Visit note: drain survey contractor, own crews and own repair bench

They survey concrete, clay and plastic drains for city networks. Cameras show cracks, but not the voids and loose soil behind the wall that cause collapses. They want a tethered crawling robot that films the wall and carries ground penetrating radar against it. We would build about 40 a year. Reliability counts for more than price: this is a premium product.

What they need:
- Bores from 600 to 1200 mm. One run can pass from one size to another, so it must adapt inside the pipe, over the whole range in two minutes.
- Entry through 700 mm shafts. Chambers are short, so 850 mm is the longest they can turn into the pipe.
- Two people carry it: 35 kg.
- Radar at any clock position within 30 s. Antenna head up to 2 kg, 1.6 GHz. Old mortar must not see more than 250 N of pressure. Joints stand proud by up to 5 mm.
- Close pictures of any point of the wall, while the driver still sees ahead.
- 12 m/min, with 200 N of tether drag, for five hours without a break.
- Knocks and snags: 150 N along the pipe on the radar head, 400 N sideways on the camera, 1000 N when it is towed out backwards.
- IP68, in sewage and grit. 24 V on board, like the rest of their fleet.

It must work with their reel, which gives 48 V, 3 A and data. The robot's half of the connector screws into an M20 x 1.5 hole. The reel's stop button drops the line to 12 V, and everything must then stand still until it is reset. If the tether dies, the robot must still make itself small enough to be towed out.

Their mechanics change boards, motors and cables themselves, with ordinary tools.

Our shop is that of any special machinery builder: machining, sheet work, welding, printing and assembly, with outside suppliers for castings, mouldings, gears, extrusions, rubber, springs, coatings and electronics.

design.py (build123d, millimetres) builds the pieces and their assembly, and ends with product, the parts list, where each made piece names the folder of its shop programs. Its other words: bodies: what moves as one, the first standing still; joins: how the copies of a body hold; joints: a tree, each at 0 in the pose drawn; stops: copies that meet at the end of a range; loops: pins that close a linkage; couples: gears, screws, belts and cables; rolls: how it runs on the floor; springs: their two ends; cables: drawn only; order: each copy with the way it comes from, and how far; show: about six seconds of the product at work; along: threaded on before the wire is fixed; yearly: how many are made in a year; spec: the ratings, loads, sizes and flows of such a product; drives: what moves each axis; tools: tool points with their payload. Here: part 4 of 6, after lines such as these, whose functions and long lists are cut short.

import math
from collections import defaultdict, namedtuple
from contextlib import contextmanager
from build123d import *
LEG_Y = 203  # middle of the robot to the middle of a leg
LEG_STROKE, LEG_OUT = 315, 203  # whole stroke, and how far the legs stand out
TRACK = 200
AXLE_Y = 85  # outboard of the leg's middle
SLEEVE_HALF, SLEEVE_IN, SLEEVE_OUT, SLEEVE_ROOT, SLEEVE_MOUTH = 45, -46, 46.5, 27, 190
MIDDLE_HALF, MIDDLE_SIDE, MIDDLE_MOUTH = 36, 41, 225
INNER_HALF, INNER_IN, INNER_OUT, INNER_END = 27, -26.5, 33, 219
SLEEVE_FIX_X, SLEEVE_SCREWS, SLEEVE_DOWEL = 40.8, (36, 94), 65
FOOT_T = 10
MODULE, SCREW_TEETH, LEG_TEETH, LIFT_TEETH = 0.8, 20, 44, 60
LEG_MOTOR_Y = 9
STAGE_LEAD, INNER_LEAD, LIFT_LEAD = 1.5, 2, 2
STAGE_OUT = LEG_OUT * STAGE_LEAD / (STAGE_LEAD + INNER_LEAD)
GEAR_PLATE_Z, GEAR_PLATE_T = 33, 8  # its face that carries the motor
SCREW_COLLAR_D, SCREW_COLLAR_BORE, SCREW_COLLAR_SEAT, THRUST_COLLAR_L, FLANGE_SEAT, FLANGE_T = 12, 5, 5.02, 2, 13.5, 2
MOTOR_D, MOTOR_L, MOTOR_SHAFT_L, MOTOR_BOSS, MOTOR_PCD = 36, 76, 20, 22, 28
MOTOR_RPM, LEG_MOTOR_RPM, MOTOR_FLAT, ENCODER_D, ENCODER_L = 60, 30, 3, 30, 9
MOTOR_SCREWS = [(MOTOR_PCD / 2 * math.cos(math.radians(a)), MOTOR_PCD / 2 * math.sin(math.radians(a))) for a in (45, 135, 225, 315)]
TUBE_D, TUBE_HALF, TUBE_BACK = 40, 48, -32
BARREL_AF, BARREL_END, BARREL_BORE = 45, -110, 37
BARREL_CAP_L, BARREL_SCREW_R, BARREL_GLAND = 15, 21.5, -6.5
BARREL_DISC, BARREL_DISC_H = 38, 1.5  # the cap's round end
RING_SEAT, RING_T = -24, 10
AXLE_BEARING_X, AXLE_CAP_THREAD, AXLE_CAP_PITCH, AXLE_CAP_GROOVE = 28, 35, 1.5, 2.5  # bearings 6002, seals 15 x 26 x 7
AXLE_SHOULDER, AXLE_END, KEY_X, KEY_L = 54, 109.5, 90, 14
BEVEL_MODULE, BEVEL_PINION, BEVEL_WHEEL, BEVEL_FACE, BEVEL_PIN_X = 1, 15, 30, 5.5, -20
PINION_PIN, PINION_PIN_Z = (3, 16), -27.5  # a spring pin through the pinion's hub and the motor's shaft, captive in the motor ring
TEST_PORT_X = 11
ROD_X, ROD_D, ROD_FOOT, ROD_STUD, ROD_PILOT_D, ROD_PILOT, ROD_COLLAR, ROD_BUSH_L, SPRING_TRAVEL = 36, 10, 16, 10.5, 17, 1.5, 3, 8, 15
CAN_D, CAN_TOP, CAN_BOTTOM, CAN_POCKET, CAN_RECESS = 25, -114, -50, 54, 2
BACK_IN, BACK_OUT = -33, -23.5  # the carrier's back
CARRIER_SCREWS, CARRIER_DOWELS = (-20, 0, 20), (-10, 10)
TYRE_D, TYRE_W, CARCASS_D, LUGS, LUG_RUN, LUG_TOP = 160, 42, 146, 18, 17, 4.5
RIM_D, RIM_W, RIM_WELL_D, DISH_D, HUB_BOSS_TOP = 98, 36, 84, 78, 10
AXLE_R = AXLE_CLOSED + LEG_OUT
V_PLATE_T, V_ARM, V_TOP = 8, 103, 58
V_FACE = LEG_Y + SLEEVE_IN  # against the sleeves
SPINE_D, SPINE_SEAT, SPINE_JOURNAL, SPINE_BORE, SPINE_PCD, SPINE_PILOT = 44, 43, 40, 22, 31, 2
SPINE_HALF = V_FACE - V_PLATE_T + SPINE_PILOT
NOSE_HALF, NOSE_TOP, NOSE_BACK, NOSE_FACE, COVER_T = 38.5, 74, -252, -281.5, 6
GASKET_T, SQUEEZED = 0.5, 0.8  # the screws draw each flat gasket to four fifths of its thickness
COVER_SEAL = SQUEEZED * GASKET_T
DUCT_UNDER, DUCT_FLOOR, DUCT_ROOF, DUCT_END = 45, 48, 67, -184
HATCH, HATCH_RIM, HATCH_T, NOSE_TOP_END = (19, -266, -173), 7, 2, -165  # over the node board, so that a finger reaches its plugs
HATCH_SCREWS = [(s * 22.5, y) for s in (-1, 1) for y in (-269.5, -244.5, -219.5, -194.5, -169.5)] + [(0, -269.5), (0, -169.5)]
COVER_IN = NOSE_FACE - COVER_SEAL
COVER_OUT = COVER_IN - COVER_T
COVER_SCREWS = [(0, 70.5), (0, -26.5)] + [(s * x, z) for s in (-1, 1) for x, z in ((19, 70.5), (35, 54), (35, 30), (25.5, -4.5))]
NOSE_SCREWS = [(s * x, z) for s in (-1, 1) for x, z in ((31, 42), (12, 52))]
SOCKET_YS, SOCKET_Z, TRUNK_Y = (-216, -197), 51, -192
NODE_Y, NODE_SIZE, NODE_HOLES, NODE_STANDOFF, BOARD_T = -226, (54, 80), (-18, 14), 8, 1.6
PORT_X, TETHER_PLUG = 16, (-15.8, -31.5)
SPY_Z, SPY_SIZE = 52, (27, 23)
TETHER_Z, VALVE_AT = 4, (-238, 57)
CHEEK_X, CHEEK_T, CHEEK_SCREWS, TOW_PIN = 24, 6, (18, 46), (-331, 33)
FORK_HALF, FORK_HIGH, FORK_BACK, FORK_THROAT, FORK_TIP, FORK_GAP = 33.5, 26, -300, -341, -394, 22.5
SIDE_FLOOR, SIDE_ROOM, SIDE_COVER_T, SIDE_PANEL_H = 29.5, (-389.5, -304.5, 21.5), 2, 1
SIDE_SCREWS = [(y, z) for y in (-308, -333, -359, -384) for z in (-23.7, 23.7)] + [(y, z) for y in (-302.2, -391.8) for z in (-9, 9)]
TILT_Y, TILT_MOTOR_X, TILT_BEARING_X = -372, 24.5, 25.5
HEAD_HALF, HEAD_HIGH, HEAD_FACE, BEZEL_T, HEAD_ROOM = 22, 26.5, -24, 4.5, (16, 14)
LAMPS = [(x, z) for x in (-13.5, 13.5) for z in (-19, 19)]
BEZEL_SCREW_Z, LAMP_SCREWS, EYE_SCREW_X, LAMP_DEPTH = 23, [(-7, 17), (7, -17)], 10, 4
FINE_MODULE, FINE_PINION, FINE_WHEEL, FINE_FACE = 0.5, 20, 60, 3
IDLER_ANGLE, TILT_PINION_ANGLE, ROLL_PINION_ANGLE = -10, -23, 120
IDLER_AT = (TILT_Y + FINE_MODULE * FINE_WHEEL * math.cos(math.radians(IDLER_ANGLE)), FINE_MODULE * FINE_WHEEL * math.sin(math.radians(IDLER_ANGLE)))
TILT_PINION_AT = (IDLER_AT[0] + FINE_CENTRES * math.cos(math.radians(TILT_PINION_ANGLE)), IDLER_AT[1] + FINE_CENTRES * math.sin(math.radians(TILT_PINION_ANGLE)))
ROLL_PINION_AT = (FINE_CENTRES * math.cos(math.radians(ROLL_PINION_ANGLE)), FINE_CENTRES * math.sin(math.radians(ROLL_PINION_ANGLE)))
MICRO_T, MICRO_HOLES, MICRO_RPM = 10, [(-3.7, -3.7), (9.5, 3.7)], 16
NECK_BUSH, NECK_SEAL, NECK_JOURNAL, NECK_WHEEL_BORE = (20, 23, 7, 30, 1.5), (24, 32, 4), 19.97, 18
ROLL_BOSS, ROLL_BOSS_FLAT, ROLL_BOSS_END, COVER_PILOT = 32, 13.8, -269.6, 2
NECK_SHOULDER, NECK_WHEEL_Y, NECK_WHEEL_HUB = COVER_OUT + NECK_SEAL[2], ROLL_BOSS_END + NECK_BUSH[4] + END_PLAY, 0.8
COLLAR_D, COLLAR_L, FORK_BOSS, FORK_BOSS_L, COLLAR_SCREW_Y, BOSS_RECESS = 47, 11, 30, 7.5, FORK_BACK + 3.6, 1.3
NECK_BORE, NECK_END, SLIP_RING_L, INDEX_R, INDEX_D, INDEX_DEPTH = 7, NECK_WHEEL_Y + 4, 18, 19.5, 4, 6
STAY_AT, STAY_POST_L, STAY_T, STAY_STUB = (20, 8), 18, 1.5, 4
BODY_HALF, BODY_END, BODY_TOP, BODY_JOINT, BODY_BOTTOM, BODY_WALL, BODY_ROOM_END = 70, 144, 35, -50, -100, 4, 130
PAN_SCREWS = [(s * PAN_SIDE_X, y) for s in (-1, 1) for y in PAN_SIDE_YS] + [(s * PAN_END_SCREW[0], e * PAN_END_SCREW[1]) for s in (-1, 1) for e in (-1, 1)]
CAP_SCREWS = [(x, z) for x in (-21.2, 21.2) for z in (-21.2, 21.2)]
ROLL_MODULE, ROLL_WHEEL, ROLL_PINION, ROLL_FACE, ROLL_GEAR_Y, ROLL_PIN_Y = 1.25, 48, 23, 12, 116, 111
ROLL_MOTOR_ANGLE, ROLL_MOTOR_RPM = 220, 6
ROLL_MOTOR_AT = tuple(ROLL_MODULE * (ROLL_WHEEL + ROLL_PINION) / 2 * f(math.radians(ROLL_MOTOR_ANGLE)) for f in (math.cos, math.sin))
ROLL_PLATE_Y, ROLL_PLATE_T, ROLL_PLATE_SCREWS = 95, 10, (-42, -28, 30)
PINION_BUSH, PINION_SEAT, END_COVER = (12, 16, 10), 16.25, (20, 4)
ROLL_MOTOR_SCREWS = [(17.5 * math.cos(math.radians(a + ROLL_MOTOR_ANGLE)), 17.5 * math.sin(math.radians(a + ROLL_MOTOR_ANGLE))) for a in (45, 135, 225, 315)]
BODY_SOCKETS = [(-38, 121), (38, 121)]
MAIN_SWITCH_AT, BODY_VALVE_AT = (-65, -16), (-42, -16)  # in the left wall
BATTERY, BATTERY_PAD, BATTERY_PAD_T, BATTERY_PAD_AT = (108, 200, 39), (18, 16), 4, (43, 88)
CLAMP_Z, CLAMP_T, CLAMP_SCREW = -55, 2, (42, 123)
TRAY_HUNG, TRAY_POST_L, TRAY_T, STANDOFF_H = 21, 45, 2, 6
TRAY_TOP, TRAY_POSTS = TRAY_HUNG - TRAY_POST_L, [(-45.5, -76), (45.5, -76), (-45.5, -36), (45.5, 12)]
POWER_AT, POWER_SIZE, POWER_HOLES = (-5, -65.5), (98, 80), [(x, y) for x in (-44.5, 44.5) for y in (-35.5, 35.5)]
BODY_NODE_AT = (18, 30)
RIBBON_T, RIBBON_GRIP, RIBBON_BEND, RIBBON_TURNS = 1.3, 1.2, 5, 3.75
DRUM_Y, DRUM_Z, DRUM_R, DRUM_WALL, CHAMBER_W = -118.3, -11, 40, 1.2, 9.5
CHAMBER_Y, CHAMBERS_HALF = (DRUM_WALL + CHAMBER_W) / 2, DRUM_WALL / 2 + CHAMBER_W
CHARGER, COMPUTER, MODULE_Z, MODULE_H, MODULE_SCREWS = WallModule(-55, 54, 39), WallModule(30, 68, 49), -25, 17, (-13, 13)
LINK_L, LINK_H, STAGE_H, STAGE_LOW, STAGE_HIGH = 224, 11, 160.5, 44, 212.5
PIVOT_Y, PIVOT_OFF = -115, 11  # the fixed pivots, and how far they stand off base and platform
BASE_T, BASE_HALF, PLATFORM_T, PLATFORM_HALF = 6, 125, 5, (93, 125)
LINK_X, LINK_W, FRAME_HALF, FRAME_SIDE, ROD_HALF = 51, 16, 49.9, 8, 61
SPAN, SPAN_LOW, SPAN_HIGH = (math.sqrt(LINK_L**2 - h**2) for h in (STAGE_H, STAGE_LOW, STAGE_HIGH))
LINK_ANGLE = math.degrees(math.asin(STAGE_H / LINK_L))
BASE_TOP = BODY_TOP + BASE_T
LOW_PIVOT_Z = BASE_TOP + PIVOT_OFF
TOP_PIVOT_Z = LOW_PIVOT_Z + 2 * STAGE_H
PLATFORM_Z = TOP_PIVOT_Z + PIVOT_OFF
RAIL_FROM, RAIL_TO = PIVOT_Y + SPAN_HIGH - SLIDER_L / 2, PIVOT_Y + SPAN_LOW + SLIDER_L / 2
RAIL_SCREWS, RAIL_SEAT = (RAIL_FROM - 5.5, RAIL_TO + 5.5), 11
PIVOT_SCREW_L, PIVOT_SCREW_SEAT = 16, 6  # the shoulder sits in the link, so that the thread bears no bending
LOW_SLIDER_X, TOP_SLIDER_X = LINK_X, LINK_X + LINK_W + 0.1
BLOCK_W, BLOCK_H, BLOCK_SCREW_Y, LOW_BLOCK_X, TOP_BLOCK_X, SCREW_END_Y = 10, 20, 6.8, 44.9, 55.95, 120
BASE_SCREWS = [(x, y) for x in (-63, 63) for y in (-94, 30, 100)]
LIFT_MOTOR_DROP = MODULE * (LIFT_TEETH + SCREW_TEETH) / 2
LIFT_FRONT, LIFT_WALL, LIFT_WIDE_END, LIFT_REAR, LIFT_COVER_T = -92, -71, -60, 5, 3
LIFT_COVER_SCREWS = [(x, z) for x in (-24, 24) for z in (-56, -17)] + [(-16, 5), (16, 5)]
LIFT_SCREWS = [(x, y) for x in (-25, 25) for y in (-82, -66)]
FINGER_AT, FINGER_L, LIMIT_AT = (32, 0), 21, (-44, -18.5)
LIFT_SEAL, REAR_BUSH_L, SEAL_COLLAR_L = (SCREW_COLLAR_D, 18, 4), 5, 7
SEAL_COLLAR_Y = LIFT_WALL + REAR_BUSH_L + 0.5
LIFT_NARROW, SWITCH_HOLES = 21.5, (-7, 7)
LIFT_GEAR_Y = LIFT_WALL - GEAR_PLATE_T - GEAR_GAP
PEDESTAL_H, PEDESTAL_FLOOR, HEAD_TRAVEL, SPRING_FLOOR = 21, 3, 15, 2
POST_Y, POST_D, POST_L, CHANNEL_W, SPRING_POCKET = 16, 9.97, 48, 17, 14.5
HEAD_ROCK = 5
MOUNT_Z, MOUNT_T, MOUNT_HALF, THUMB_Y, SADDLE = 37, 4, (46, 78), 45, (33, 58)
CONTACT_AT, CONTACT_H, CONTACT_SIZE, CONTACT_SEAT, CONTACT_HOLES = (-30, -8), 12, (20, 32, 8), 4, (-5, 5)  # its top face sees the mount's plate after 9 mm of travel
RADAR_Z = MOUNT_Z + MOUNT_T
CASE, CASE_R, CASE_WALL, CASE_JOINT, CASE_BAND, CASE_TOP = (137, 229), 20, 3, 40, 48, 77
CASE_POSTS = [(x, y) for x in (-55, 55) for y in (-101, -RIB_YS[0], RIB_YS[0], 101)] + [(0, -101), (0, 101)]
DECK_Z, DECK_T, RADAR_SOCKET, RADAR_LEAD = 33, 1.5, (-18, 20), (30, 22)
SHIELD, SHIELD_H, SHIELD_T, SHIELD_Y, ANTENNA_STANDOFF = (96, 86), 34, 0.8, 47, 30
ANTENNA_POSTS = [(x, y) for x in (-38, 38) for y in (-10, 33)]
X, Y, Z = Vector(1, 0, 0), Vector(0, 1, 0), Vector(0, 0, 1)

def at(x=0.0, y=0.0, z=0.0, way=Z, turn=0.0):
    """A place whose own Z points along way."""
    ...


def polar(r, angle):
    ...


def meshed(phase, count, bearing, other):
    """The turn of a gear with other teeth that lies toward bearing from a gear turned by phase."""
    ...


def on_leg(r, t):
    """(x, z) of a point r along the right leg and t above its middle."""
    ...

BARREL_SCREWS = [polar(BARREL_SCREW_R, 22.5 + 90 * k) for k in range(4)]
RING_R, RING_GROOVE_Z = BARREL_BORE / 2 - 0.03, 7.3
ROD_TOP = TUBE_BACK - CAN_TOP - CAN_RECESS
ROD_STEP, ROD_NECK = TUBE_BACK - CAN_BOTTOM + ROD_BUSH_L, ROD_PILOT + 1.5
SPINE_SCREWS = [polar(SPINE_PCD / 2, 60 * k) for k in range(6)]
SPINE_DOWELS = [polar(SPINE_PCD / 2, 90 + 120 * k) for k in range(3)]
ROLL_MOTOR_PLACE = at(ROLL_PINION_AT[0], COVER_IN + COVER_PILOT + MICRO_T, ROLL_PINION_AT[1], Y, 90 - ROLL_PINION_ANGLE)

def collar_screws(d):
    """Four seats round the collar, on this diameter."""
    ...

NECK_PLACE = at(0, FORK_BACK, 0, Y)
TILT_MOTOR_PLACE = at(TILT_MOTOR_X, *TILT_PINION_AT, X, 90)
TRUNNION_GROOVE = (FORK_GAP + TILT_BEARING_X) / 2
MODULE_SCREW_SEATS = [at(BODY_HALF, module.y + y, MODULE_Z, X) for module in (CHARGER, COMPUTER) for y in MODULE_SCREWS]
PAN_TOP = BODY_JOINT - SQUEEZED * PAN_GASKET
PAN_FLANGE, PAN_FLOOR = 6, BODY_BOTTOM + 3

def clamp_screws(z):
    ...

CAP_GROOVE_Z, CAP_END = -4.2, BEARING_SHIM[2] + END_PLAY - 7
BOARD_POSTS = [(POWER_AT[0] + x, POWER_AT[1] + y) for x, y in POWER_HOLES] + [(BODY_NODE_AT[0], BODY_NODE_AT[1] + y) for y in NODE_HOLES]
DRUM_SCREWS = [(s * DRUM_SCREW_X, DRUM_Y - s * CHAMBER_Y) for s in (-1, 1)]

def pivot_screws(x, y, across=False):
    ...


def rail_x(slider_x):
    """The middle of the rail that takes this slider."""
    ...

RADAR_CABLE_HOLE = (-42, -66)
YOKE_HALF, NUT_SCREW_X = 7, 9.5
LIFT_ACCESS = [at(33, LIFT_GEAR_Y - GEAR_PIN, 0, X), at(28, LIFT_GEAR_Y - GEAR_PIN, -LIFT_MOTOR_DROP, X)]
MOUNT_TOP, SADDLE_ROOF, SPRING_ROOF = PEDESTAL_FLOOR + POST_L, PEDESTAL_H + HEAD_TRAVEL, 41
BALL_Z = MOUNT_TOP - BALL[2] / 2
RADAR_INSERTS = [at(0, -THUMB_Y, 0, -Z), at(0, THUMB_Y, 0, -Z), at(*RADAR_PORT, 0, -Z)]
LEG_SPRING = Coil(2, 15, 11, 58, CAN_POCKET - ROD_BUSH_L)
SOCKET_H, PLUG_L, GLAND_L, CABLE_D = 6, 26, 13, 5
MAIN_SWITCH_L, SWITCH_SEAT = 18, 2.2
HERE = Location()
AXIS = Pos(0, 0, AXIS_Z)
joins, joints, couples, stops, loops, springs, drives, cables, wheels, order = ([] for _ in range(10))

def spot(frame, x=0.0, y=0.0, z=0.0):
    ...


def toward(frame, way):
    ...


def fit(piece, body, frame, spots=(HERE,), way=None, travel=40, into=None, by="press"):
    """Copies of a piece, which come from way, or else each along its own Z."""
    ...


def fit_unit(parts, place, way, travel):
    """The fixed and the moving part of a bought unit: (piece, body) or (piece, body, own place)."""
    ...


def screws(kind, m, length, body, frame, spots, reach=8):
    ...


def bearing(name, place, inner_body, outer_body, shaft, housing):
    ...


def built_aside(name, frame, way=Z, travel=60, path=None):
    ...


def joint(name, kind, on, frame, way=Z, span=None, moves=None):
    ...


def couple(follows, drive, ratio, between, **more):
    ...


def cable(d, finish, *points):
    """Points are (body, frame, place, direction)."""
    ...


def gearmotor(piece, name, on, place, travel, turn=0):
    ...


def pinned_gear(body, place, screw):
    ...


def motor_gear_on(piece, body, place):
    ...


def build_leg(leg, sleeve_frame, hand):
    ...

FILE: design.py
def build_drive_module(leg, frame, hand, tread):
    inner, module, axle, motor = (f"{leg} {part}" for part in ("leg", "suspension", "axle", "wheel motor"))
    shaft_place, motor_place = frame * at(way=X), frame * Pos(0, 0, RING_SEAT - RING_T)
    housing = fit("Drive housing", module, frame)
    fit("Bevel bush", module, frame, [Pos(0, 0, RING_SEAT)], -Z, 100, housing)
    with built_aside(f"{leg} axle", frame, -X, 170):
        shaft = fit("Axle", axle, shaft_place)
        wheel = fit("Bevel wheel", axle, shaft_place, way=-Z, travel=110)
        fit("Spring pin 4x24", axle, shaft_place, [at(-12, 0, BEVEL_PIN_X, X)], into=shaft)
    for s in (-1, 1):
        bearing("Axle bearing", frame * at(s * AXLE_BEARING_X, 0, 0, s * X), axle, module, shaft, housing)
        face = frame * at(s * TUBE_HALF, 0, 0, s * X)
        with built_aside(f"{leg} axle cap {'upper' if s > 0 else 'lower'}", face, Z, 80):
            cap = fit("Axle cap", module, face)
            fit("Axle seal", module, face, [Pos(0, 0, -5.3)], Z, 12, cap)
            fit("Axle O-ring", module, face, [Pos(0, 0, -AXLE_CAP_GROOVE / 2)], -Z, 15)
    with built_aside(f"{leg} wheel motor", frame, -Z, 105):
        unit = gearmotor("Gearmotor", motor, module, motor_place, 30)
        pinion = fit("Bevel pinion", motor, frame, travel=20)
        pin = fit("Spring pin 3x16", motor, frame, [at(-PINION_PIN[1] / 2, 0, PINION_PIN_Z, X)], into=pinion)
        joins.append([pin, unit[1], "press"])
        fit("Motor ring", module, motor_place, travel=30)
        screws("Countersunk", 3, 16, module, motor_place, [at(x, y, RING_T) for x, y in MOTOR_SCREWS])
        fit("Motor O-ring", module, motor_place, [Pos(0, 0, RING_GROOVE_Z)], travel=25)
    screws("Sealing countersunk", 3, 8, module, frame, [at(0, s * BARREL_AF / 2, RING_SEAT - RING_T + 3, s * Y) for s in (-1, 1)])
    lid = frame * Pos(0, 0, BARREL_END - COVER_SEAL)
    fit("Barrel gasket", module, frame, [Pos(0, 0, BARREL_END - GASKET_T)], -Z, 15)
    fit("Barrel cap", module, lid, way=-Z, travel=15)
    screws("Cap", 2.5, 20, module, lid, [at(x, y, BARREL_DISC_H - BARREL_CAP_L, -Z) for x, y in BARREL_SCREWS])
    fit("Cable gland", module, lid, [at(0, BARREL_AF / 2, BARREL_GLAND, Y)], travel=10)
    screws("Sealing button", 4, 6, module, lid, [at(TEST_PORT_X, 0, -BARREL_CAP_L, -Z)])
    seats = [at(s * ROD_X, 0, TUBE_BACK, -Z) for s in (-1, 1)]
    rods = fit("Guide rod", module, frame, seats, travel=120)
    coils = fit("Leg spring", module, frame, [seat * Pos(0, 0, ROD_STEP) for seat in seats], travel=110)
    with built_aside(f"{leg} carrier", frame, -Z, 160):
        carrier = fit("Carrier", inner, frame)
        fit("Rod bush", inner, frame, [at(s * ROD_X, 0, CAN_BOTTOM - CAN_POCKET, -Z) for s in (-1, 1)], into=carrier)
        fit("Can bush", inner, frame, [Pos(s * ROD_X, 0, CAN_BOTTOM - ROD_BUSH_L) for s in (-1, 1)], into=carrier)
    washers = fit("Rod washer", module, frame, [seat * Pos(0, 0, ROD_TOP) for seat in seats], travel=20)
    screws("Button", 5, 10, module, frame, [seat * Pos(0, 0, ROD_TOP + 1) for seat in seats])
    for s in (-1, 1):
        fit("Dirt shield", axle, frame, [at(way=s * X)], travel=65)
        fit("Key", axle, frame, [at(s * KEY_X, 3.5, 0, Y)], travel=15, into=shaft)
        middle = frame * at(s * TRACK / 2, 0, 0, s * X)
        with built_aside(f"{leg} {'upper' if s > 0 else 'lower'} wheel", middle, Z, 40):
            hub = fit("Hub", axle, middle)
            tyre = fit("Tyre", axle, frame, [at(s * TRACK / 2, 0, 0, tread * X, (1 - tread * hand) * 90 / LUGS)], into=hub, by="overmould")
        fit("Hub washer", axle, middle, [Pos(0, 0, HUB_BOSS_TOP)], travel=15)
        screws("Cap", 6, 12, axle, middle, [Pos(0, 0, HUB_BOSS_TOP + 1.6)])
        if spot(middle)[2] < spot(frame)[2]:
            wheels.append([axle, tyre])

    joint(module, "slide", inner, frame * Pos(ROD_X, 0, CAN_BOTTOM - CAN_POCKET), span=(-SPRING_TRAVEL, 0))
    joint(axle, "hinge", module, frame, X)
    couple(motor, axle, -BEVEL_WHEEL / BEVEL_PINION, [pinion, wheel])
    stops.append({"joint": module, "at": 0, "between": [washers[0], carrier]})
    stops.append({"joint": module, "at": -SPRING_TRAVEL, "between": [rods[0], carrier]})
    springs.extend({"copy": coil, "from": [module, spot(frame * seat, z=ROD_STEP)], "to": [inner, spot(frame * seat, z=ROD_STEP + LEG_SPRING.fitted)]} for coil, seat in zip(coils, seats))
    drives.append({"joint": axle, "by": unit, "rated": 5.5, "peak": 8, "speed": MOTOR_RPM * 6 * BEVEL_PINION / BEVEL_WHEEL})
    return carrier


def leg_frame(end, hand):
    (ex, ez), (nx, nz) = on_leg(1, 0), on_leg(0, 1)
    return end * Plane((0, -LEG_Y, 0), x_dir=(nx, 0, hand * nz), z_dir=(hand * ex, 0, ez)).location


def leg_name(front, hand):
    return f"{'front' if front else 'rear'} {'right' if (hand > 0) == front else 'left'}"


def build_end(end, front):
    """A V-plate with its two legs, bolted to the spine."""
    plate = end * at(0, V_PLATE_T - V_FACE, 0, -Y)
    with built_aside("front legs" if front else "rear legs", end, -Y, 30):
        fit("V plate", "frame", plate)
        for hand in (1, -1):
            leg, frame = leg_name(front, hand), leg_frame(end, hand)
            module = frame * Pos(0, AXLE_Y, AXLE_R)
            with built_aside(f"{leg} leg", frame, Y, 20):
                build_leg(leg, frame, hand)
                with built_aside(f"{leg} drive module", module, Y, 120):
                    carrier = build_drive_module(leg, module, hand, 1 if front else -1)
                fit("Pin 4x16", f"{leg} leg", frame, [at(x, AXLE_Y + (BACK_IN + BACK_OUT) / 2, LEG_OUT + INNER_END - 7) for x in CARRIER_DOWELS], travel=25, into=carrier)
                screws("Cap", 4, 12, f"{leg} leg", frame, [at(x, AXLE_Y + (BACK_IN + BACK_OUT) / 2, LEG_OUT + INNER_END + FOOT_T - 4.2) for x in CARRIER_SCREWS])
            screws("Cap", 4, 16, "frame", frame, [at(s * SLEEVE_FIX_X, SLEEVE_IN - V_PLATE_T, z, -Y) for s in (-1, 1) for z in SLEEVE_SCREWS])
    screws("Countersunk", 4, 16, "frame", plate, [at(x, y, V_PLATE_T) for x, y in SPINE_SCREWS])


def plug_in(body, frame, spots):
    fit("Socket", body, frame, spots, travel=15)
    return [s * Pos(0, 0, SOCKET_H) for s in spots]


def camera_motor(name, on, place, pinion):
    """Its shaft is turned so that the flat meets the pinion's."""
    joint(name, "hinge", on, place)
    x, y, _ = toward(place.inverse() * pinion, X)
    return [("Camera motor", on), ("Camera motor shaft", name, Rot(0, 0, math.degrees(math.atan2(y, x))))]


NODE_Z = DUCT_FLOOR + NODE_STANDOFF
HEAD = AXIS * Pos(0, TILT_Y, 0)
COLLAR_FACE = at(0, FORK_BACK + FORK_BOSS_L + 0.2, 0, Y)
FINE_RATIO = FINE_WHEEL / FINE_PINION


def build_camera_head():
    lamps, bezel = HEAD * at(0, HEAD_FACE + LAMP_DEPTH, 0, -Y), HEAD * at(0, HEAD_FACE - COVER_SEAL, 0, -Y)
    head = fit("Camera head", "camera tilt", HEAD)
    with built_aside("camera eye", lamps, Z, 30):
        fit("Camera module", "camera tilt", lamps)
        fit("Lamp board", "camera tilt", lamps, travel=10)
        screws("Cap", 2, 6, "camera tilt", lamps, [at(s * EYE_SCREW_X, 0, BOARD_T) for s in (-1, 1)])
    screws("Cap", 2, 6, "camera tilt", lamps, [at(x, y, BOARD_T) for x, y in LAMP_SCREWS])
    fit("Bezel gasket", "camera tilt", bezel, [Pos(0, 0, -COVER_SEAL)], travel=10)
    plate = fit("Camera bezel", "camera tilt", bezel, travel=10)
    fit("Lamp reflector", "camera tilt", bezel, [Pos(x, y, BEZEL_T - 7.1) for x, y in LAMPS], travel=10, into=plate, by="glue")
    fit("Camera window", "camera tilt", bezel, [Pos(0, 0, BEZEL_T - 2)], travel=10, into=plate, by="glue")
    fit("Lamp window", "camera tilt", bezel, [Pos(x, y, BEZEL_T - 2) for x, y in LAMPS], travel=10, into=plate, by="glue")
    screws("Cap", 2.5, 8, "camera tilt", bezel, [at(0, s * BEZEL_SCREW_Z, BEZEL_T - 2.5) for s in (-1, 1)])
    return head


def build_camera_fork():
    fork = fit("Camera fork", "camera roll", AXIS)
    fit("Collar plug", "camera roll", AXIS, [COLLAR_FACE], travel=20, into=fork, by="glue")
    with built_aside("camera head", AXIS, -Y, 60):
        head = build_camera_head()
    trunnions = []
    for s in (-1, 1):
        inner = bearing("Tilt bearing", HEAD * at(s * TILT_BEARING_X, 0, 0, s * X), "camera tilt", "camera roll", None, fork)
        with built_aside(f"{'right' if s > 0 else 'left'} trunnion", HEAD, s * X, 25):
            trunnions.append(fit("Trunnion", "camera tilt", HEAD, [at(way=s * X)], into=head))
            fit("Trunnion O-ring", "camera tilt", HEAD, [at(s * TRUNNION_GROOVE, 0, 0, s * X)], -s * X, 12)
        joins.append([inner, trunnions[-1], "press"])
    motor = AXIS * TILT_MOTOR_PLACE
    idler_turn = meshed(0, FINE_WHEEL, IDLER_ANGLE, FINE_WHEEL)
    seat = AXIS * at(SIDE_FLOOR + 0.5, *TILT_PINION_AT, X, meshed(idler_turn, FINE_WHEEL, TILT_PINION_ANGLE, FINE_PINION))
    unit = fit_unit(camera_motor("tilt motor", "camera roll", motor, seat), motor, -Z, 75)
    screws("Cap", 2, 14, "camera roll", motor, [at(x, y, -MICRO_T, -Z) for x, y in MICRO_HOLES])
    wheel = fit("Tilt wheel", "camera tilt", HEAD, [at(SIDE_FLOOR + 0.5, 0, 0, X)], travel=10, into=trunnions[1])
    fit("Pin 4x8", "camera roll", AXIS, [at(SIDE_FLOOR - 4.5, *IDLER_AT, X)], travel=12, into=fork)
    idler = fit("Tilt idler", "tilt idler", AXIS, [at(SIDE_FLOOR + 0.1, *IDLER_AT, X, idler_turn)], travel=10)
    pinion = fit("Camera pinion", "tilt motor", seat, travel=10, into=unit[1], by="glue")
    sides = [at(s * FORK_HALF, 0, 0, s * X) for s in (-1, 1)]
    fit("Fork gasket", "camera roll", AXIS, sides, travel=10)
    fit("Fork cover", "camera roll", AXIS, [side * Pos(0, 0, COVER_SEAL) for side in sides], travel=10)
    screws("Cap", 2, 6, "camera roll", AXIS, [side * Pos(x, y, COVER_SEAL + SIDE_COVER_T) for side in sides for x, y in SIDE_SCREWS])
    fit("Collar O-ring", "camera roll", AXIS, [at(0, FORK_BACK + FORK_BOSS_L + (0.2 - BOSS_RECESS) / 2, 0, Y)], travel=10)

    joint("camera roll", "hinge", "frame", AXIS * Pos(0, NECK_SHOULDER + NECK_BUSH[2] / 2, 0), Y, (-180, 180))
    joint("camera tilt", "hinge", "camera roll", HEAD, X, (-90, 90))
    joint("tilt idler", "hinge", "camera roll", AXIS * at(SIDE_FLOOR, *IDLER_AT, X))
    couple("tilt idler", "camera tilt", -1, [idler, wheel])
    couple("tilt motor", "tilt idler", -FINE_RATIO, [pinion, idler])
    drives.append({"joint": "camera tilt", "by": unit, "rated": 0.5, "peak": 0.75, "speed": MICRO_RPM * 6 / FINE_RATIO, "brake": True})


def build_nose_cover():
    cover = fit("Nose cover", "frame", AXIS)
    fit("Neck bush", "frame", AXIS, [at(0, NECK_SHOULDER + NECK_BUSH[4], 0, -Y), at(0, ROLL_BOSS_END, 0, Y)], travel=15, into=cover)
    fit("Neck seal", "frame", AXIS, [at(0, NECK_SHOULDER, 0, -Y)], -Y, 10, cover)
    fit("Guide camera", "frame", AXIS, [at(0, COVER_OUT + 3, SPY_Z, -Y)], travel=20)
    fit("Camera nut", "frame", AXIS, [at(0, COVER_IN + COVER_PILOT, SPY_Z, Y)], travel=20)
    inside = COVER_IN + COVER_PILOT
    fit("Index switch", "frame", AXIS, [at(0, inside - INDEX_DEPTH, -INDEX_R, Y)], travel=25, into=cover, by="glue")
    with built_aside("camera neck", AXIS, -Y, 35):
        neck = fit("Camera neck", "camera roll", AXIS, [NECK_PLACE])
        fit("Index magnet", "camera roll", AXIS, [at(0, FORK_BACK + COLLAR_L - 2, -INDEX_R, Y)], travel=10, into=neck, by="glue")
        fit("Collar socket", "camera roll", AXIS, [COLLAR_FACE], -Y, 20, neck, "glue")
    motor, gear_y = AXIS * ROLL_MOTOR_PLACE, NECK_WHEEL_Y + NECK_WHEEL_HUB + FINE_FACE
    seat = AXIS * at(ROLL_PINION_AT[0], gear_y, ROLL_PINION_AT[1], -Y, meshed(0, FINE_WHEEL, ROLL_PINION_ANGLE, FINE_PINION))
    with built_aside("neck drive", motor, path=[(0, -3, 0), (0, 0, 30)]):  # down beside the boss, then under the bush's flange
        unit = fit_unit(camera_motor("neck motor", "frame", motor, seat), motor, Z, 30)
    screws("Cap", 2, 14, "frame", motor, [at(x, y, 0) for x, y in MICRO_HOLES])
    wheel = fit("Neck wheel", "camera roll", AXIS, [at(0, gear_y, 0, -Y)], Y, 15, neck)
    pinion = fit("Camera pinion", "neck motor", seat, way=-Z, travel=15, into=unit[1], by="glue")
    case, stub = fit_unit([("Slip ring", "camera roll"), ("Slip ring stub", "frame", Pos(0, 0, -12))], AXIS * at(0, NECK_END, 0, Y), Z, 25)
    fit("Stay post", "frame", AXIS, [at(STAY_AT[0], inside, STAY_AT[1], Y)], travel=10)
    stay = fit("Slip ring stay", "frame", AXIS, [at(0, inside + STAY_POST_L, 0, Y, -math.degrees(math.atan2(STAY_AT[1], STAY_AT[0])))], travel=10)
    screws("Button", 3, 8, "frame", AXIS, [at(STAY_AT[0], inside + STAY_POST_L + STAY_T, STAY_AT[1], Y)])
    joins.extend([[case, neck, "glue"], [stub, stay, "glue"]])
    couple("neck motor", "camera roll", -FINE_RATIO, [pinion, wheel])
    drives.append({"joint": "camera roll", "by": unit, "rated": 0.5, "peak": 0.75, "speed": MICRO_RPM * 6 / FINE_RATIO, "brake": True})


def build_tail_cover(end):
    fit("Tail cover", "frame", end)
    fit("Tether socket", "frame", end, [at(0, COVER_OUT, TETHER_Z, -Y)], travel=20)
    fit("Tow cheek", "frame", end, [at(x, 0, 0, X) for x in (-CHEEK_X - CHEEK_T, CHEEK_X)], -Y, 30)
    screws("Sealing countersunk", 3, 16, "frame", end, [at(s * (CHEEK_X + CHEEK_T / 2), COVER_IN + COVER_PILOT, z, Y) for s in (-1, 1) for z in CHEEK_SCREWS])


def build_junction(end, front):
    """The sockets are screwed in with their leads loose; all leads are plugged through the hatch, which is shut last."""
    name = "nose" if front else "tail"
    with built_aside(name, end, Z, 130):
        housing = fit("Junction housing", "frame", end)
        fit("Duct seal", "frame", end, [at(0, TRUNK_Y, DUCT_UNDER)], -Z, 10, housing)
        mouths = plug_in("frame", end, [at(s * NOSE_HALF, y, SOCKET_Z, s * X) for s in (-1, 1) for y in SOCKET_YS])
        fit("Fill valve", "frame", end, [at(-NOSE_HALF, *VALVE_AT, -X)], travel=15)
        with built_aside(f"{name} node", end, -Y, 110):
            fit("Node board", "frame", end, [Pos(0, NODE_Y, NODE_Z)])
            fit("Board standoff", "frame", end, [Pos(0, NODE_Y + y, DUCT_FLOOR) for y in NODE_HOLES], -Z, 10)
            screws("Button", 3, 5, "frame", end, [at(0, NODE_Y + y, NODE_Z + BOARD_T) for y in NODE_HOLES])
        screws("Sealing countersunk", 3, 6, "frame", end, [at(0, NODE_Y + y, DUCT_UNDER, -Z) for y in NODE_HOLES])
    screws("Countersunk", 4, 16, "frame", end, [at(x, V_PLATE_T - V_FACE, z, Y) for x, z in NOSE_SCREWS])
    fit("Cover gasket", "frame", end, [at(0, NOSE_FACE, 0, -Y)], travel=10)
    with built_aside(f"{name} cover", end, -Y, 30):
        build_nose_cover() if front else build_tail_cover(end)
    screws("Cap", 2.5, 10, "frame", end, [at(x, COVER_OUT + 2.5, z, -Y) for x, z in COVER_SCREWS], 60)
    fit("Hatch gasket", "frame", end, [Pos(0, 0, NOSE_TOP)], travel=10)
    fit("Hatch", "frame", end, [Pos(0, 0, NOSE_TOP + COVER_SEAL)], travel=10)
    screws("Cap", 2.5, 6, "frame", end, [at(x, y, NOSE_TOP + COVER_SEAL + HATCH_T) for x, y in HATCH_SCREWS])
    fit("Plug", "frame", end, mouths, travel=12)
    if not front:
        fit("Tow rod", "frame", end, [at(0, *TOW_PIN, X)], -Y, 30)
        screws("Cap", 4, 12, "frame", end, [at(s * (CHEEK_X + CHEEK_T), *TOW_PIN, s * X) for s in (-1, 1)])


BOARD_Z = TRAY_TOP - STANDOFF_H
DRUM = AXIS * Pos(0, DRUM_Y, 0)
ROLL_RATIO = ROLL_WHEEL / ROLL_PINION


def hang_tray():
    """The ribbons are wound on by turning the spine, and then shut in; one screw a side draws tray, cover, ribbon and drum together."""
    under = TRAY_TOP - TRAY_T
    fit("Tray post", "aim", AXIS, [at(x, y, TRAY_HUNG, -Z) for x, y in TRAY_POSTS], travel=80)
    fit("Drum cover", "aim", DRUM, way=-Z, travel=50)
    with built_aside("tray", AXIS, -Z, 40):
        tray = fit("Tray", "aim", AXIS, [Pos(0, 0, under)])
        fit("Tray standoff", "aim", AXIS, [at(x, y, TRAY_TOP, -Z) for x, y in BOARD_POSTS], Z, 10, tray)
    screws("Button", 3, 8, "aim", AXIS, [at(x, y, under, -Z) for x, y in TRAY_POSTS])
    screws("Cap", 3, 20, "aim", AXIS, [at(x, y, under, -Z) for x, y in DRUM_SCREWS])
    for piece, (x, y) in (("Power board", POWER_AT), ("Node board", BODY_NODE_AT)):
        fit(piece, "aim", AXIS, [Pos(x, y, BOARD_Z) * Rot(0, 180, 0)], travel=25)
    screws("Button", 3, 5, "aim", AXIS, [at(x, y, BOARD_Z - BOARD_T, -Z) for x, y in BOARD_POSTS])


def build_body():
    housing = fit("Body housing", "aim", AXIS)
    gear_y = ROLL_GEAR_Y + ROLL_FACE
    gear = fit("Spine gear", "frame", AXIS, [at(0, gear_y, 0, -Y, 90)], -Z, 90)
    turn = meshed(90, ROLL_WHEEL, ROLL_MOTOR_ANGLE, ROLL_PINION)
    motor = AXIS * at(ROLL_MOTOR_AT[0], ROLL_PLATE_Y, ROLL_MOTOR_AT[1], Y)
    pinion_place = AXIS * at(ROLL_MOTOR_AT[0], gear_y, ROLL_MOTOR_AT[1], -Y, turn)
    with built_aside("roll drive", AXIS, path=[(0, -14, 0), (0, 0, -90)]):
        fit("Roll motor plate", "aim", AXIS)
        unit = fit_unit([("Roll motor", "aim", Rot(0, 0, -ROLL_MOTOR_ANGLE)), ("Roll motor shaft", "aim motor", Rot(0, 0, -turn))], motor, -Z, 40)
        screws("Countersunk", 3, 16, "aim", motor, [at(x, -z, ROLL_PLATE_T) for x, z in ROLL_MOTOR_SCREWS])
        pinion = fit("Roll pinion", "aim motor", pinion_place, way=-Z, travel=35)
        screws("Set", 4, 4, "aim motor", pinion_place, [at(-10, 0, ROLL_FACE + 3.5, -X)])
    screws("Sealing countersunk", 5, 12, "aim", AXIS, [at(x, ROLL_PLATE_Y + ROLL_PLATE_T / 2, BODY_TOP) for x in ROLL_PLATE_SCREWS])
    for piece, y, join in (("Pinion bush", BODY_ROOM_END, "glue"), ("End cover", BODY_END - END_COVER[1], "press")):
        fit(piece, "aim", AXIS, [at(ROLL_MOTOR_AT[0], y, ROLL_MOTOR_AT[1], Y)], travel=20, into=housing, by=join)
    with built_aside("cable drum", DRUM, -Z, 90):
        drum = fit("Cable drum", "aim", DRUM)
        fit("Insert M3", "aim", AXIS, [at(x, y, DRUM_Z, -Z) for x, y in DRUM_SCREWS], travel=12, into=drum)
    spine = fit("Spine", "frame", AXIS, [at(way=-Y)], travel=310)
    fit("Spring pin 5x50", "frame", AXIS, [at(0, ROLL_PIN_Y, 25, -Z)], travel=80, into=spine)
    fit("Cable anchor", "frame", DRUM, way=-Z, into=spine, by="glue")  # both trunks are threaded in first
    for s in (-1, 1):
        face = AXIS * at(0, s * BODY_END, 0, s * Y)
        bearing("Body bearing", face * Pos(0, 0, BODY_ROOM_END - BODY_END), "frame", "aim", spine, housing)
        fit("Bearing shim", "aim", face, [Pos(0, 0, -7)], travel=20)
        with built_aside(f"{'rear' if s > 0 else 'front'} body cap", face, Z, 25):
            cap = fit("Body cap", "aim", face)
            fit("Body seal", "aim", face, [Pos(0, 0, -1.2)], Z, 10, cap)
            fit("Cap O-ring", "aim", face, [Pos(0, 0, CAP_GROOVE_Z)], -Z, 10)
        screws("Countersunk", 3, 8, "aim", face, [at(x, y, 3) for x, y in CAP_SCREWS])
        fit("Spine seal", "frame", AXIS, [at(0, s * (SPINE_HALF - 11), 0, s * Y)], travel=15, into=spine)
        fit("Pin 5x12", "frame", AXIS, [at(x, s * (SPINE_HALF - 7), z, s * Y) for x, z in SPINE_DOWELS], travel=15, into=spine)
    fit("Main switch", "aim", AXIS, [at(-BODY_HALF, *MAIN_SWITCH_AT, -X)], travel=25)
    fit("Switch nut", "aim", AXIS, [at(BODY_WALL - BODY_HALF, *MAIN_SWITCH_AT, X)], travel=17)
    fit("Fill valve", "aim", AXIS, [at(-BODY_HALF, *BODY_VALVE_AT, -X)], travel=15)
    for piece, module in (("Charger", CHARGER), ("Computer", COMPUTER)):
        fit(piece, "aim", AXIS, [at(BODY_HALF - BODY_WALL, module.y, MODULE_Z, -X)], -Z, 60)
    screws("Sealing countersunk", 3, 8, "aim", AXIS, MODULE_SCREW_SEATS)
    hang_tray()

    joint("aim", "hinge", "frame", AXIS, Y, (-180, 180))
    joint("aim motor", "hinge", "aim", motor)
    couple("aim motor", "aim", ROLL_RATIO, [pinion, gear])
    drives.append({"joint": "aim", "by": unit, "rated": 30, "peak": 42, "speed": ROLL_MOTOR_RPM * 6 / ROLL_RATIO, "brake": True})


def close_body():
    """All leads are plugged from below, the battery's last, while the pan still lies beside the robot."""
    with built_aside("battery pan", AXIS, -Z, 40):
        fit("Battery pan", "aim", AXIS)
        battery = fit("Battery", "aim", AXIS, [Pos(0, 0, PAN_FLOOR)], travel=55)
        pads = [Pos(s * BATTERY_PAD_AT[0], e * BATTERY_PAD_AT[1], PAN_FLOOR + BATTERY[2]) for s in (-1, 1) for e in (-1, 1)]
        fit("Battery pad", "aim", AXIS, pads, travel=15, into=battery, by="glue")
        fit("Battery clamp", "aim", AXIS, [at(0, 0, CLAMP_Z, turn=turn) for turn in (0, 180)], travel=15)
        screws("Button", 3, 8, "aim", AXIS, clamp_screws(CLAMP_Z + CLAMP_T))
        fit("Pan gasket", "aim", AXIS, [Pos(0, 0, PAN_TOP)], travel=30)
    screws("Cap", 4, 16, "aim", AXIS, [at(x, y, PAN_TOP - PAN_FLANGE, -Z) for x, y in PAN_SCREWS])


SLIDE_Y = PIVOT_Y + SPAN
TOP = AXIS * Pos(0, 0, TOP_PIVOT_Z)
YOKE = TOP * Pos(0, SLIDE_Y, 0)

DECK = AXIS * Pos(0, 0, PLATFORM_Z + PLATFORM_T)
RADAR = DECK * Pos(0, 0, RADAR_Z)
LIFT_RATIO = LIFT_TEETH / SCREW_TEETH
LIFT_RANGE = (SPAN_HIGH - SPAN, SPAN_LOW - SPAN)


def link_frame(stage, rising):
    """A link of the scissor: along Y from its lower pivot."""
    return AXIS * Pos(0, PIVOT_Y if rising else SLIDE_Y, LOW_PIVOT_Z + stage * STAGE_H) * Rot(LINK_ANGLE if rising else 180 - LINK_ANGLE, 0, 0)


def inner_frame(body, frame):
    copy = fit("Inner frame", body, frame)
    fit("Pivot bush", body, frame, [at(s * FRAME_HALF, y, 0, s * X) for s in (-1, 1) for y in (0, LINK_L / 2, LINK_L)], travel=12, into=copy)


def outer_links(piece, body, frame):
    for s in (-1, 1):
        side = frame * Pos(s * LINK_X, 0, 0) * Rot(0, 90 - 90 * s, 0)
        with built_aside(f"{'right' if s > 0 else 'left'} {piece.lower()}", side, X, 20):
            link = fit(piece, body, side)
            if piece == "Upper link":
                fit("Pivot bush", body, side, [at(0, LINK_L, 0, -X)], travel=12, into=link)
        fit("Pivot screw", body, side, [at(PIVOT_SCREW_SEAT, LINK_L / 2, 0, -X)], travel=28)
        screws("Cap", 3, 10, body, side, [at(LINK_W - 3, y, 0, X) for y in ((0,) if piece == "Upper link" else (0, LINK_L))])


def pivot_block(body, place, bush, bush_at):
    block = fit("Pivot block", body, place)
    fit(bush, body, place, [at(bush_at, 0, PIVOT_OFF, X)], travel=15, into=block)


def block_screws(place):
    return [place * Pos(x, y, BLOCK_H) for x, y in pivot_screws(0, 0)]


def rail_screws(place):
    return [place * Pos(0, s * (RAIL_SCREWS[1] - RAIL_SCREWS[0]) / 2, RAIL_SEAT) for s in (-1, 1)]


def build_lift_drive():
    yoke = fit("Yoke", "lift", YOKE)
    fit("Switch finger", "lift", YOKE, [Pos(*FINGER_AT, -7.5)], -Z, 15)
    nut_place = at(0, SLIDE_Y + YOKE_HALF, 0, Y)
    lead = fit_unit([("Lift screw", "lift screw", at(0, LIFT_WALL, 0, Y)), ("Lift nut", "lift", nut_place)], TOP, Y, 150)
    screws("Countersunk", 3, 10, "lift", TOP * nut_place, [at(s * NUT_SCREW_X, 0, 3) for s in (-1, 1)])
    fit("Seal collar", "lift screw", TOP, [at(0, SEAL_COLLAR_Y, 0, Y)], -Y, 40, lead[0])
    motor_place = TOP * at(0, LIFT_WALL, -LIFT_MOTOR_DROP, -Y)
    with built_aside("lift gearbox", TOP, -Y, 110):
        housing = fit("Lift housing", "platform", TOP)
        fit("Thrust bush", "platform", TOP, [at(0, LIFT_WALL - GEAR_PLATE_T + FLANGE_T, 0, -Y)], travel=25, into=housing)
        fit("Rear thrust bush", "platform", TOP, [at(0, SEAL_COLLAR_Y - FLANGE_T, 0, Y)], travel=25, into=housing)
        fit("Lift seal", "platform", TOP, [at(0, LIFT_WIDE_END - LIFT_SEAL[2], 0, Y)], travel=20, into=housing)
        unit = gearmotor("Lift gearmotor", "lift motor", "platform", motor_place, 110, 180 / LIFT_TEETH)
        screws("Countersunk", 3, 12, "platform", motor_place, [at(x, y, GEAR_PLATE_T) for x, y in MOTOR_SCREWS])
        switch = TOP * at(LIFT_NARROW, *LIMIT_AT, X, 180)
        fit("Proximity switch", "platform", switch, travel=20)
        screws("Cap", 2.5, 6, "platform", switch, [at(x, 0, SWITCH_SEAT) for x in SWITCH_HOLES])
    gear = pinned_gear("lift screw", TOP * at(0, LIFT_GEAR_Y, 0, -Y), lead[0])
    drive_gear = motor_gear_on("Lift motor gear", "lift motor", TOP * at(0, LIFT_GEAR_Y, -LIFT_MOTOR_DROP, -Y, 180 / LIFT_TEETH))
    fit("Blanking plug", "platform", TOP, LIFT_ACCESS, travel=8, into=housing)
    cover = TOP * at(0, LIFT_FRONT - COVER_SEAL, 0, -Y)
    fit("Lift gasket", "platform", cover, [Pos(0, 0, -COVER_SEAL)], travel=10)
    fit("Lift cover", "platform", cover, travel=10)
    screws("Cap", 2.5, 8, "platform", cover, [at(x, y, LIFT_COVER_T - 1.5) for x, y in LIFT_COVER_SCREWS])

    joint("lift screw", "hinge", "platform", TOP * Pos(0, LIFT_WALL, 0), Y)
    couple("lift screw", "lift", -360 / LIFT_LEAD, lead, unit=True)
    couple("lift motor", "lift screw", 1 / LIFT_RATIO, [drive_gear, gear])
    drives.append({"joint": "lift", "by": unit, "rated": 820, "peak": 1200, "speed": MOTOR_RPM / 60 * LIFT_RATIO * LIFT_LEAD})
    return yoke


def build_sprung_head():
    fit("Platform", "platform", AXIS, [Pos(0, 0, PLATFORM_Z)])
    fit("Grommet", "platform", DECK, [Pos(*RADAR_CABLE_HOLE, -PLATFORM_T)], travel=10)
    pedestal = fit("Pedestal", "platform", DECK, travel=10)
    posts = [DECK * Pos(0, s * POST_Y, 0) for s in (-1, 1)]
    fit("Head post", "platform", HERE, [post * Pos(0, 0, PEDESTAL_FLOOR) for post in posts], travel=25)
    screws("Button", 5, 16, "platform", HERE, [post * at(0, 0, -PLATFORM_T, -Z) for post in posts])
    switch = DECK * Pos(*CONTACT_AT, CONTACT_H)
    fit("Switch spacer", "platform", switch, [Pos(0, y, -CONTACT_H) for y in CONTACT_HOLES], travel=25)
    fit("Contact switch", "platform", switch, travel=25)
    screws("Cap", 3, 20, "platform", switch, [at(0, y, CONTACT_SEAT) for y in CONTACT_HOLES])
    coil = fit("Radar spring", "platform", DECK, [Pos(0, 0, SPRING_FLOOR)], travel=55)
    with built_aside("radar mount", DECK, Z, 40):
        mount = fit("Radar mount", "radar", DECK)
        ring, ball = fit_unit([("Head ball ring", "radar"), ("Head ball", "radar ball")], posts[0] * Pos(0, 0, BALL_Z), Z, 15)
        joins.append([ring, mount, "press"])
    washers = fit("Rod washer", "platform", HERE, [post * Pos(0, 0, MOUNT_TOP) for post in posts], travel=20)
    screws("Button", 5, 10, "platform", HERE, [post * Pos(0, 0, MOUNT_TOP + 1) for post in posts])
    joint("radar", "slide", "platform", posts[0] * Pos(0, 0, BALL_Z), span=(-HEAD_TRAVEL, 0), moves="radar ball")
    joint("radar rock", "ball", "radar ball", posts[0] * Pos(0, 0, BALL_Z), moves="radar")
    joints[-1].update(range={"tilt": [-HEAD_ROCK, HEAD_ROCK], "lean": [-HEAD_ROCK, HEAD_ROCK], "turn": [-0.4, 0.4]}, after={"radar": -HEAD_TRAVEL / 2})
    stops.append({"joint": "radar", "at": 0, "between": [ball, washers[0]]})
    stops.append({"joint": "radar", "at": -HEAD_TRAVEL, "between": [mount, pedestal]})
    springs.append({"copy": coil, "from": ["platform", spot(DECK, z=SPRING_FLOOR)], "to": ["radar", spot(DECK, z=SPRING_ROOF)]})


def build_lift():
    a1, b1, a2, b2 = link_frame(0, True), link_frame(0, False), link_frame(1, True), link_frame(1, False)
    rail_y = (RAIL_FROM + RAIL_TO) / 2
    low_blocks = [Pos(s * LOW_BLOCK_X, PIVOT_Y, BASE_TOP) * Rot(0, 0, 90 - 90 * s) for s in (-1, 1)]
    low_rails = [Pos(s * rail_x(LOW_SLIDER_X), rail_y, BASE_TOP) * Rot(0, 0, 90 - 90 * s) for s in (-1, 1)]
    top_blocks = [Pos(s * TOP_BLOCK_X, PIVOT_Y, PLATFORM_Z) * Rot(180, 0, 90 - 90 * s) for s in (-1, 1)]
    top_rails = [Pos(s * rail_x(TOP_SLIDER_X), rail_y, PLATFORM_Z) * Rot(0, 0, 90 - 90 * s) * Rot(180, 0, 0) for s in (-1, 1)]
    end_block = Pos(0, SCREW_END_Y, PLATFORM_Z) * Rot(180, 0, 90)
    fit("Lift base", "aim", AXIS, [Pos(0, 0, BODY_TOP)], travel=50)
    screws("Countersunk", 5, 16, "aim", AXIS, [at(x, y, BASE_TOP) for x, y in BASE_SCREWS])
    for k, place in enumerate(low_blocks):
        with built_aside(f"base pivot {k + 1}", AXIS, Z, 40):
            pivot_block("aim", AXIS * place, "Pivot bush", BLOCK_W / 2)
    screws("Cap", 3, 25, "aim", AXIS, [s for place in low_blocks for s in block_screws(place)])
    fit("Cross rod", "lower links", a1, [at(way=X)], travel=130)
    with built_aside("scissor", AXIS, Z, 60):
        inner_frame("lower frame", b1)
        rod = fit("Cross rod", "low slider", b1, [at(way=X)], travel=120)
        sliders = fit("Slider", "low slider", AXIS, [at(s * LOW_SLIDER_X, SLIDE_Y, LOW_PIVOT_Z, s * X) for s in (-1, 1)], travel=15, into=rod)
        fit("Cross rod", "upper links", a2, [at(way=X)], travel=120)
        with built_aside("upper frame", AXIS, Y, 200):
            inner_frame("upper frame", b2)
            fit("Cross rod", "lower links", b2, [at(way=X)], travel=120)
        outer_links("Upper link", "upper links", a2)
    outer_links("Lower link", "lower links", a1)
    rails = [fit("Rail", "aim", AXIS, [place], s * X, 20) for s, place in zip((-1, 1), low_rails)]
    screws("Cap", 4, 16, "aim", AXIS, [s for place in low_rails for s in rail_screws(place)])
    with built_aside("lift drive", AXIS, Z, 90):
        yoke = build_lift_drive()
        with built_aside("screw end", AXIS, Y, 15):
            pivot_block("platform", AXIS * end_block, "Screw bush", -BLOCK_W / 2)
    for s in (-1, 1):
        pin = fit("Pin 6x40", "lift", YOKE, [at(s * (FRAME_HALF - 13), 0, 0, s * X)], travel=45, into=yoke)
        fit("Slider", "lift", YOKE, [at(s * TOP_SLIDER_X, 0, 0, s * X)], travel=15, into=pin)
    ends = b2 * Pos(0, LINK_L, 0)
    fit("Cross rod", "platform", ends, [at(way=X)], travel=130)
    for s, block, rail in zip((-1, 1), top_blocks, top_rails):
        with built_aside(f"{'right' if s > 0 else 'left'} platform pivot", AXIS, s * X, 20):
            pivot_block("platform", AXIS * block, "Block bush", -BLOCK_W / 2)
        fit("Rod end washer", "platform", ends, [at(s * ROD_HALF, 0, 0, s * X)], travel=10)
        screws("Button", 3, 8, "platform", ends, [at(s * (ROD_HALF + 0.8), 0, 0, s * X)])
        rails.append(fit("Rail", "platform", AXIS, [rail], s * X, 20))
    with built_aside("platform", AXIS, Z, 20):
        build_sprung_head()
    screws("Countersunk", 4, 12, "platform", DECK, [at(x, y, 0) for x, y in LIFT_SCREWS])
    screws("Cap", 3, 25, "platform", AXIS, [s for place in (*top_blocks, end_block) for s in block_screws(place)])
    screws("Cap", 4, 16, "platform", AXIS, [s for place in top_rails for s in rail_screws(place)])

    swing = [math.degrees(math.asin(h / LINK_L)) - LINK_ANGLE for h in (STAGE_LOW, STAGE_HIGH)]
    joint("lower links", "hinge", "aim", a1, X, swing)
    joint("lower frame", "hinge", "lower links", a1 * Pos(0, LINK_L / 2, 0), -X, [2 * a for a in swing])
    joint("upper frame", "hinge", "lower links", b2, -X, [2 * a for a in swing])
    joint("upper links", "hinge", "lower frame", a2, X, [2 * a for a in swing])
    joint("platform", "hinge", "upper frame", ends, X, swing)
    joint("low slider", "slide", "aim", AXIS * Pos(LOW_SLIDER_X, SLIDE_Y, LOW_PIVOT_Z), Y, LIFT_RANGE)
    joint("lift", "slide", "platform", YOKE, Y, LIFT_RANGE)
    for between, place in ((["lower frame", "low slider"], b1), (["upper frame", "upper links"], a2 * Pos(0, LINK_L / 2, 0)), (["upper links", "lift"], YOKE)):
        loops.append({"between": between, "at": spot(place), "axis": [1, 0, 0]})
    stops.extend({"joint": "low slider", "at": round(end, 2), "between": [sliders[0], rails[0]]} for end in LIFT_RANGE)


def build_radar():
    deck_top = DECK_Z + DECK_T
    halves = [RADAR * Rot(0, 0, turn) * Pos(0, SHIELD_Y, deck_top) for turn in (0, 180)]
    base = fit("Radar base", "radar", RADAR)
    fit("Insert M4", "radar", RADAR, RADAR_INSERTS, travel=12, into=base)
    screws("Sealing button", 4, 6, "radar", RADAR, RADAR_INSERTS[2:])
    mouths = plug_in("radar", RADAR, [at(-CASE[0] / 2, *RADAR_SOCKET, -X)])
    fit("Socket nut", "radar", RADAR, [at(CASE_WALL - CASE[0] / 2, *RADAR_SOCKET, X)], travel=8)
    with built_aside("radar deck", RADAR, Z, 50):
        fit("Radar deck", "radar", RADAR, [Pos(0, 0, DECK_Z)])
        for half, module in zip(halves, ("Radar transceiver", "Radar digitiser")):
            fit(module, "radar", half, [Pos(0, 0, -DECK_T)], -Z, 10)
            shield = fit("Antenna shield", "radar", half)
            fit("Antenna post", "radar", half, [Pos(x, y, SHIELD_T) for x, y in ANTENNA_POSTS], travel=45)
            fit("Absorber", "radar", half, [Pos(0, 0, SHIELD_T)], into=shield, by="glue")
            fit("Antenna board", "radar", half, [Pos(0, 0, SHIELD_T + ANTENNA_STANDOFF)], travel=10)
            screws("Button", 3, 8, "radar", half, [at(x, y, SHIELD_T + ANTENNA_STANDOFF + BOARD_T) for x, y in ANTENNA_POSTS])
    fit("Radar gasket", "radar", RADAR, [Pos(0, 0, CASE_JOINT)])
    with built_aside("radar top", RADAR, Z, 45):
        top = fit("Radar top", "radar", RADAR)
        fit("Insert M3", "radar", RADAR, [at(x, y, deck_top, -Z) for x, y in CASE_POSTS], travel=12, into=top)
    screws("Sealing cap", 3, 10, "radar", RADAR, [at(x, y, DECK_Z - 4, -Z) for x, y in CASE_POSTS])
    fit("Wear lid", "radar", RADAR, travel=20, into=top, by="snap")
    fit("Plug", "radar", RADAR, mouths, travel=12)


ENDS = [(AXIS, True), (AXIS * Rot(0, 0, 180), False)]
build_body()
for robot_end in ENDS:
    build_end(*robot_end)
for robot_end in ENDS:
    build_junction(*robot_end)
fit("Plug", "aim", AXIS, plug_in("aim", AXIS, [at(x, y, BODY_TOP) for x, y in BODY_SOCKETS]), travel=12)
close_body()
with built_aside("camera", AXIS, -Y, 15):
    build_camera_fork()
screws("Set", 4, 10, "camera roll", AXIS, collar_screws(COLLAR_D), 12)
build_lift()
with built_aside("radar", RADAR, Z, 20):
    build_radar()
fit("Thumb screw", "radar", DECK, [at(0, s * THUMB_Y, MOUNT_Z, -Z) for s in (-1, 1)], travel=12)

# ======== Cables ========
BLACK, ORANGE = "black rubber", "#e0601a plastic"
BOARD_FACE, NODE_TOP = BOARD_Z - BOARD_T, NODE_Z + BOARD_T
BEND, LOW_RUN = 3.5, -53.5  # a laid lead's radius in diameters; the height at which leads pass under the tall plugs
PLUG_X = NOSE_HALF + SOCKET_H + PLUG_L
UP, DOWN, AHEAD, ASTERN, LEFT, RIGHT = (0, 0, 1), (0, 0, -1), (0, -1, 0), (0, 1, 0), (-1, 0, 0), (1, 0, 0)


def lead(d, body, frame, *points):
    """A wire that stays on one body; points are (place, direction)."""
    cable(d, BLACK, *((body, frame, place, way) for place, way in points))


def bends(d, *corners):
    """Points along straight lines, rounded at their corners."""
    ends, r = [Vector(corner) for corner in corners], BEND * d
    ways = [(b - a).normalized() for a, b in zip(ends, ends[1:])]
    points = [(ends[0], ways[0])]
    for corner, before, after in zip(ends[1:], ways, ways[1:]):
        half = math.radians(before.get_angle(after)) / 2
        reach, middle = r * math.tan(half), (after - before).normalized() * (r / math.cos(half) - r)
        points += [(corner - before * reach, before), (corner + middle, before + after), (corner + after * reach, after)]
    return [(tuple(place), tuple(way)) for place, way in (*points, (ends[-1], ways[-1]))]


def laid(d, body, frame, *corners):
    lead(d, body, frame, *bends(d, *corners))


def on_board(middle, x, y):
    """A plug on one of the body's boards, which face down."""
    return (middle[0] - x, middle[1] + y, BOARD_FACE)


def under(plug, z):
    """The last two corners of a lead that runs at this height and turns up into its plug."""
    return (*plug[:2], z), plug


def service_loop(frame, x, y):
    """An S that lies on the sleeve and pays out as the leg goes to its full stroke."""
    near, far, bend = 125, 165, 12
    turns = ((0, far, UP), (1, far + bend, ASTERN), (2, far, DOWN), (2, near, DOWN), (3, near - bend, ASTERN), (4, near, UP))
    return [("frame", frame, (x, y + k * bend, z), way) for k, z, way in turns]


def coil(body, frame, top, r=13, pitch=28):
    """One turn of the spiral cord inside a leg."""
    return [(body, frame, (x, LEG_MOTOR_Y + y, top - pitch * k / 4), (-y, x, -pitch / math.tau)) for k in range(5) for x, y in [polar(r, 90 * k)]]


def wire_leg(end, front, hand):
    leg, frame = leg_name(front, hand), leg_frame(end, hand)
    stage, inner, module = (f"{leg} {part}" for part in ("stage", "leg", "suspension"))
    axle, foot, barrel = frame * Pos(0, AXLE_Y, AXLE_R), LEG_OUT + INNER_END + FOOT_T + GLAND_L, BARREL_END - COVER_SEAL + BARREL_GLAND
    terminal = STAGE_OUT + GEAR_PLATE_Z + MOTOR_L + ENCODER_L
    cable(CABLE_D - 1, ORANGE, ("frame", end, (hand * PLUG_X, SOCKET_YS[0], SOCKET_Z), (hand, 0, 0)), ("frame", frame, (hand * 76, 13, 70), (-hand, 0, 1)), ("frame", frame, (hand * 54, -4, 125), UP),
          *service_loop(frame, hand * 53, -6), ("frame", frame, (hand * 52, 48, 190), (0, 1, 4)), (module, axle, (hand * 22, 0, barrel - 24), (-hand * 0.4, 1, 0)), (module, axle, (hand * 4, 50, barrel - 14), (0, 0, 1)),
          (module, axle, (0, BARREL_AF / 2 + GLAND_L, barrel), AHEAD), (module, axle, (0, 6, barrel), AHEAD))
    cable(CABLE_D - 1, BLACK, ("frame", end, (hand * PLUG_X, SOCKET_YS[1], SOCKET_Z), (hand, 0, 0)), ("frame", frame, (hand * 76, -10, 70), (-hand, -0.4, 1)), ("frame", frame, (hand * 50, -40, 125), UP),
          *service_loop(frame, hand * 48, -43), (stage, frame, (hand * 46, 3, STAGE_OUT + MIDDLE_MOUTH), UP), (inner, frame, (hand * 32, 3, foot - 15), UP), (inner, frame, (hand * 15, 6, foot + 14), (-hand, 0.2, 0)),
          (inner, frame, (0, LEG_MOTOR_Y, foot), DOWN), (inner, frame, (0, LEG_MOTOR_Y, foot - 26), DOWN), *coil(inner, frame, foot - 44), *coil(stage, frame, terminal + 48), (stage, frame, (0, LEG_MOTOR_Y, terminal), DOWN))
    for y in SOCKET_YS:
        lead(1.5, "frame", end, ((hand * (NOSE_HALF - 8), y, SOCKET_Z + 2), (-hand, 0, 0)), ((hand * 28.6, y, NODE_TOP), UP), ((hand * 21, y, DUCT_ROOF - 1.5), (-hand, 0, 0)), ((hand * PORT_X, y, NODE_TOP), DOWN))


def clock_spring(s):
    """From the anchor's nose round the spine, outward to the drum's lip on the side s."""
    y, steps, inner, outer = DRUM_Y + s * CHAMBER_Y, round(8 * RIBBON_TURNS), (SPINE_SEAT + RIBBON_T) / 2, DRUM_R - RIBBON_T / 2
    for k in range(1, steps):
        x, z = polar(inner + (outer - inner) * k / steps, -90 - 45 * k)
        yield "frame" if k < steps / 2 else "aim", AXIS, (s * x, y, z + DRUM_Z * k / steps), (s * z, 0, -x)
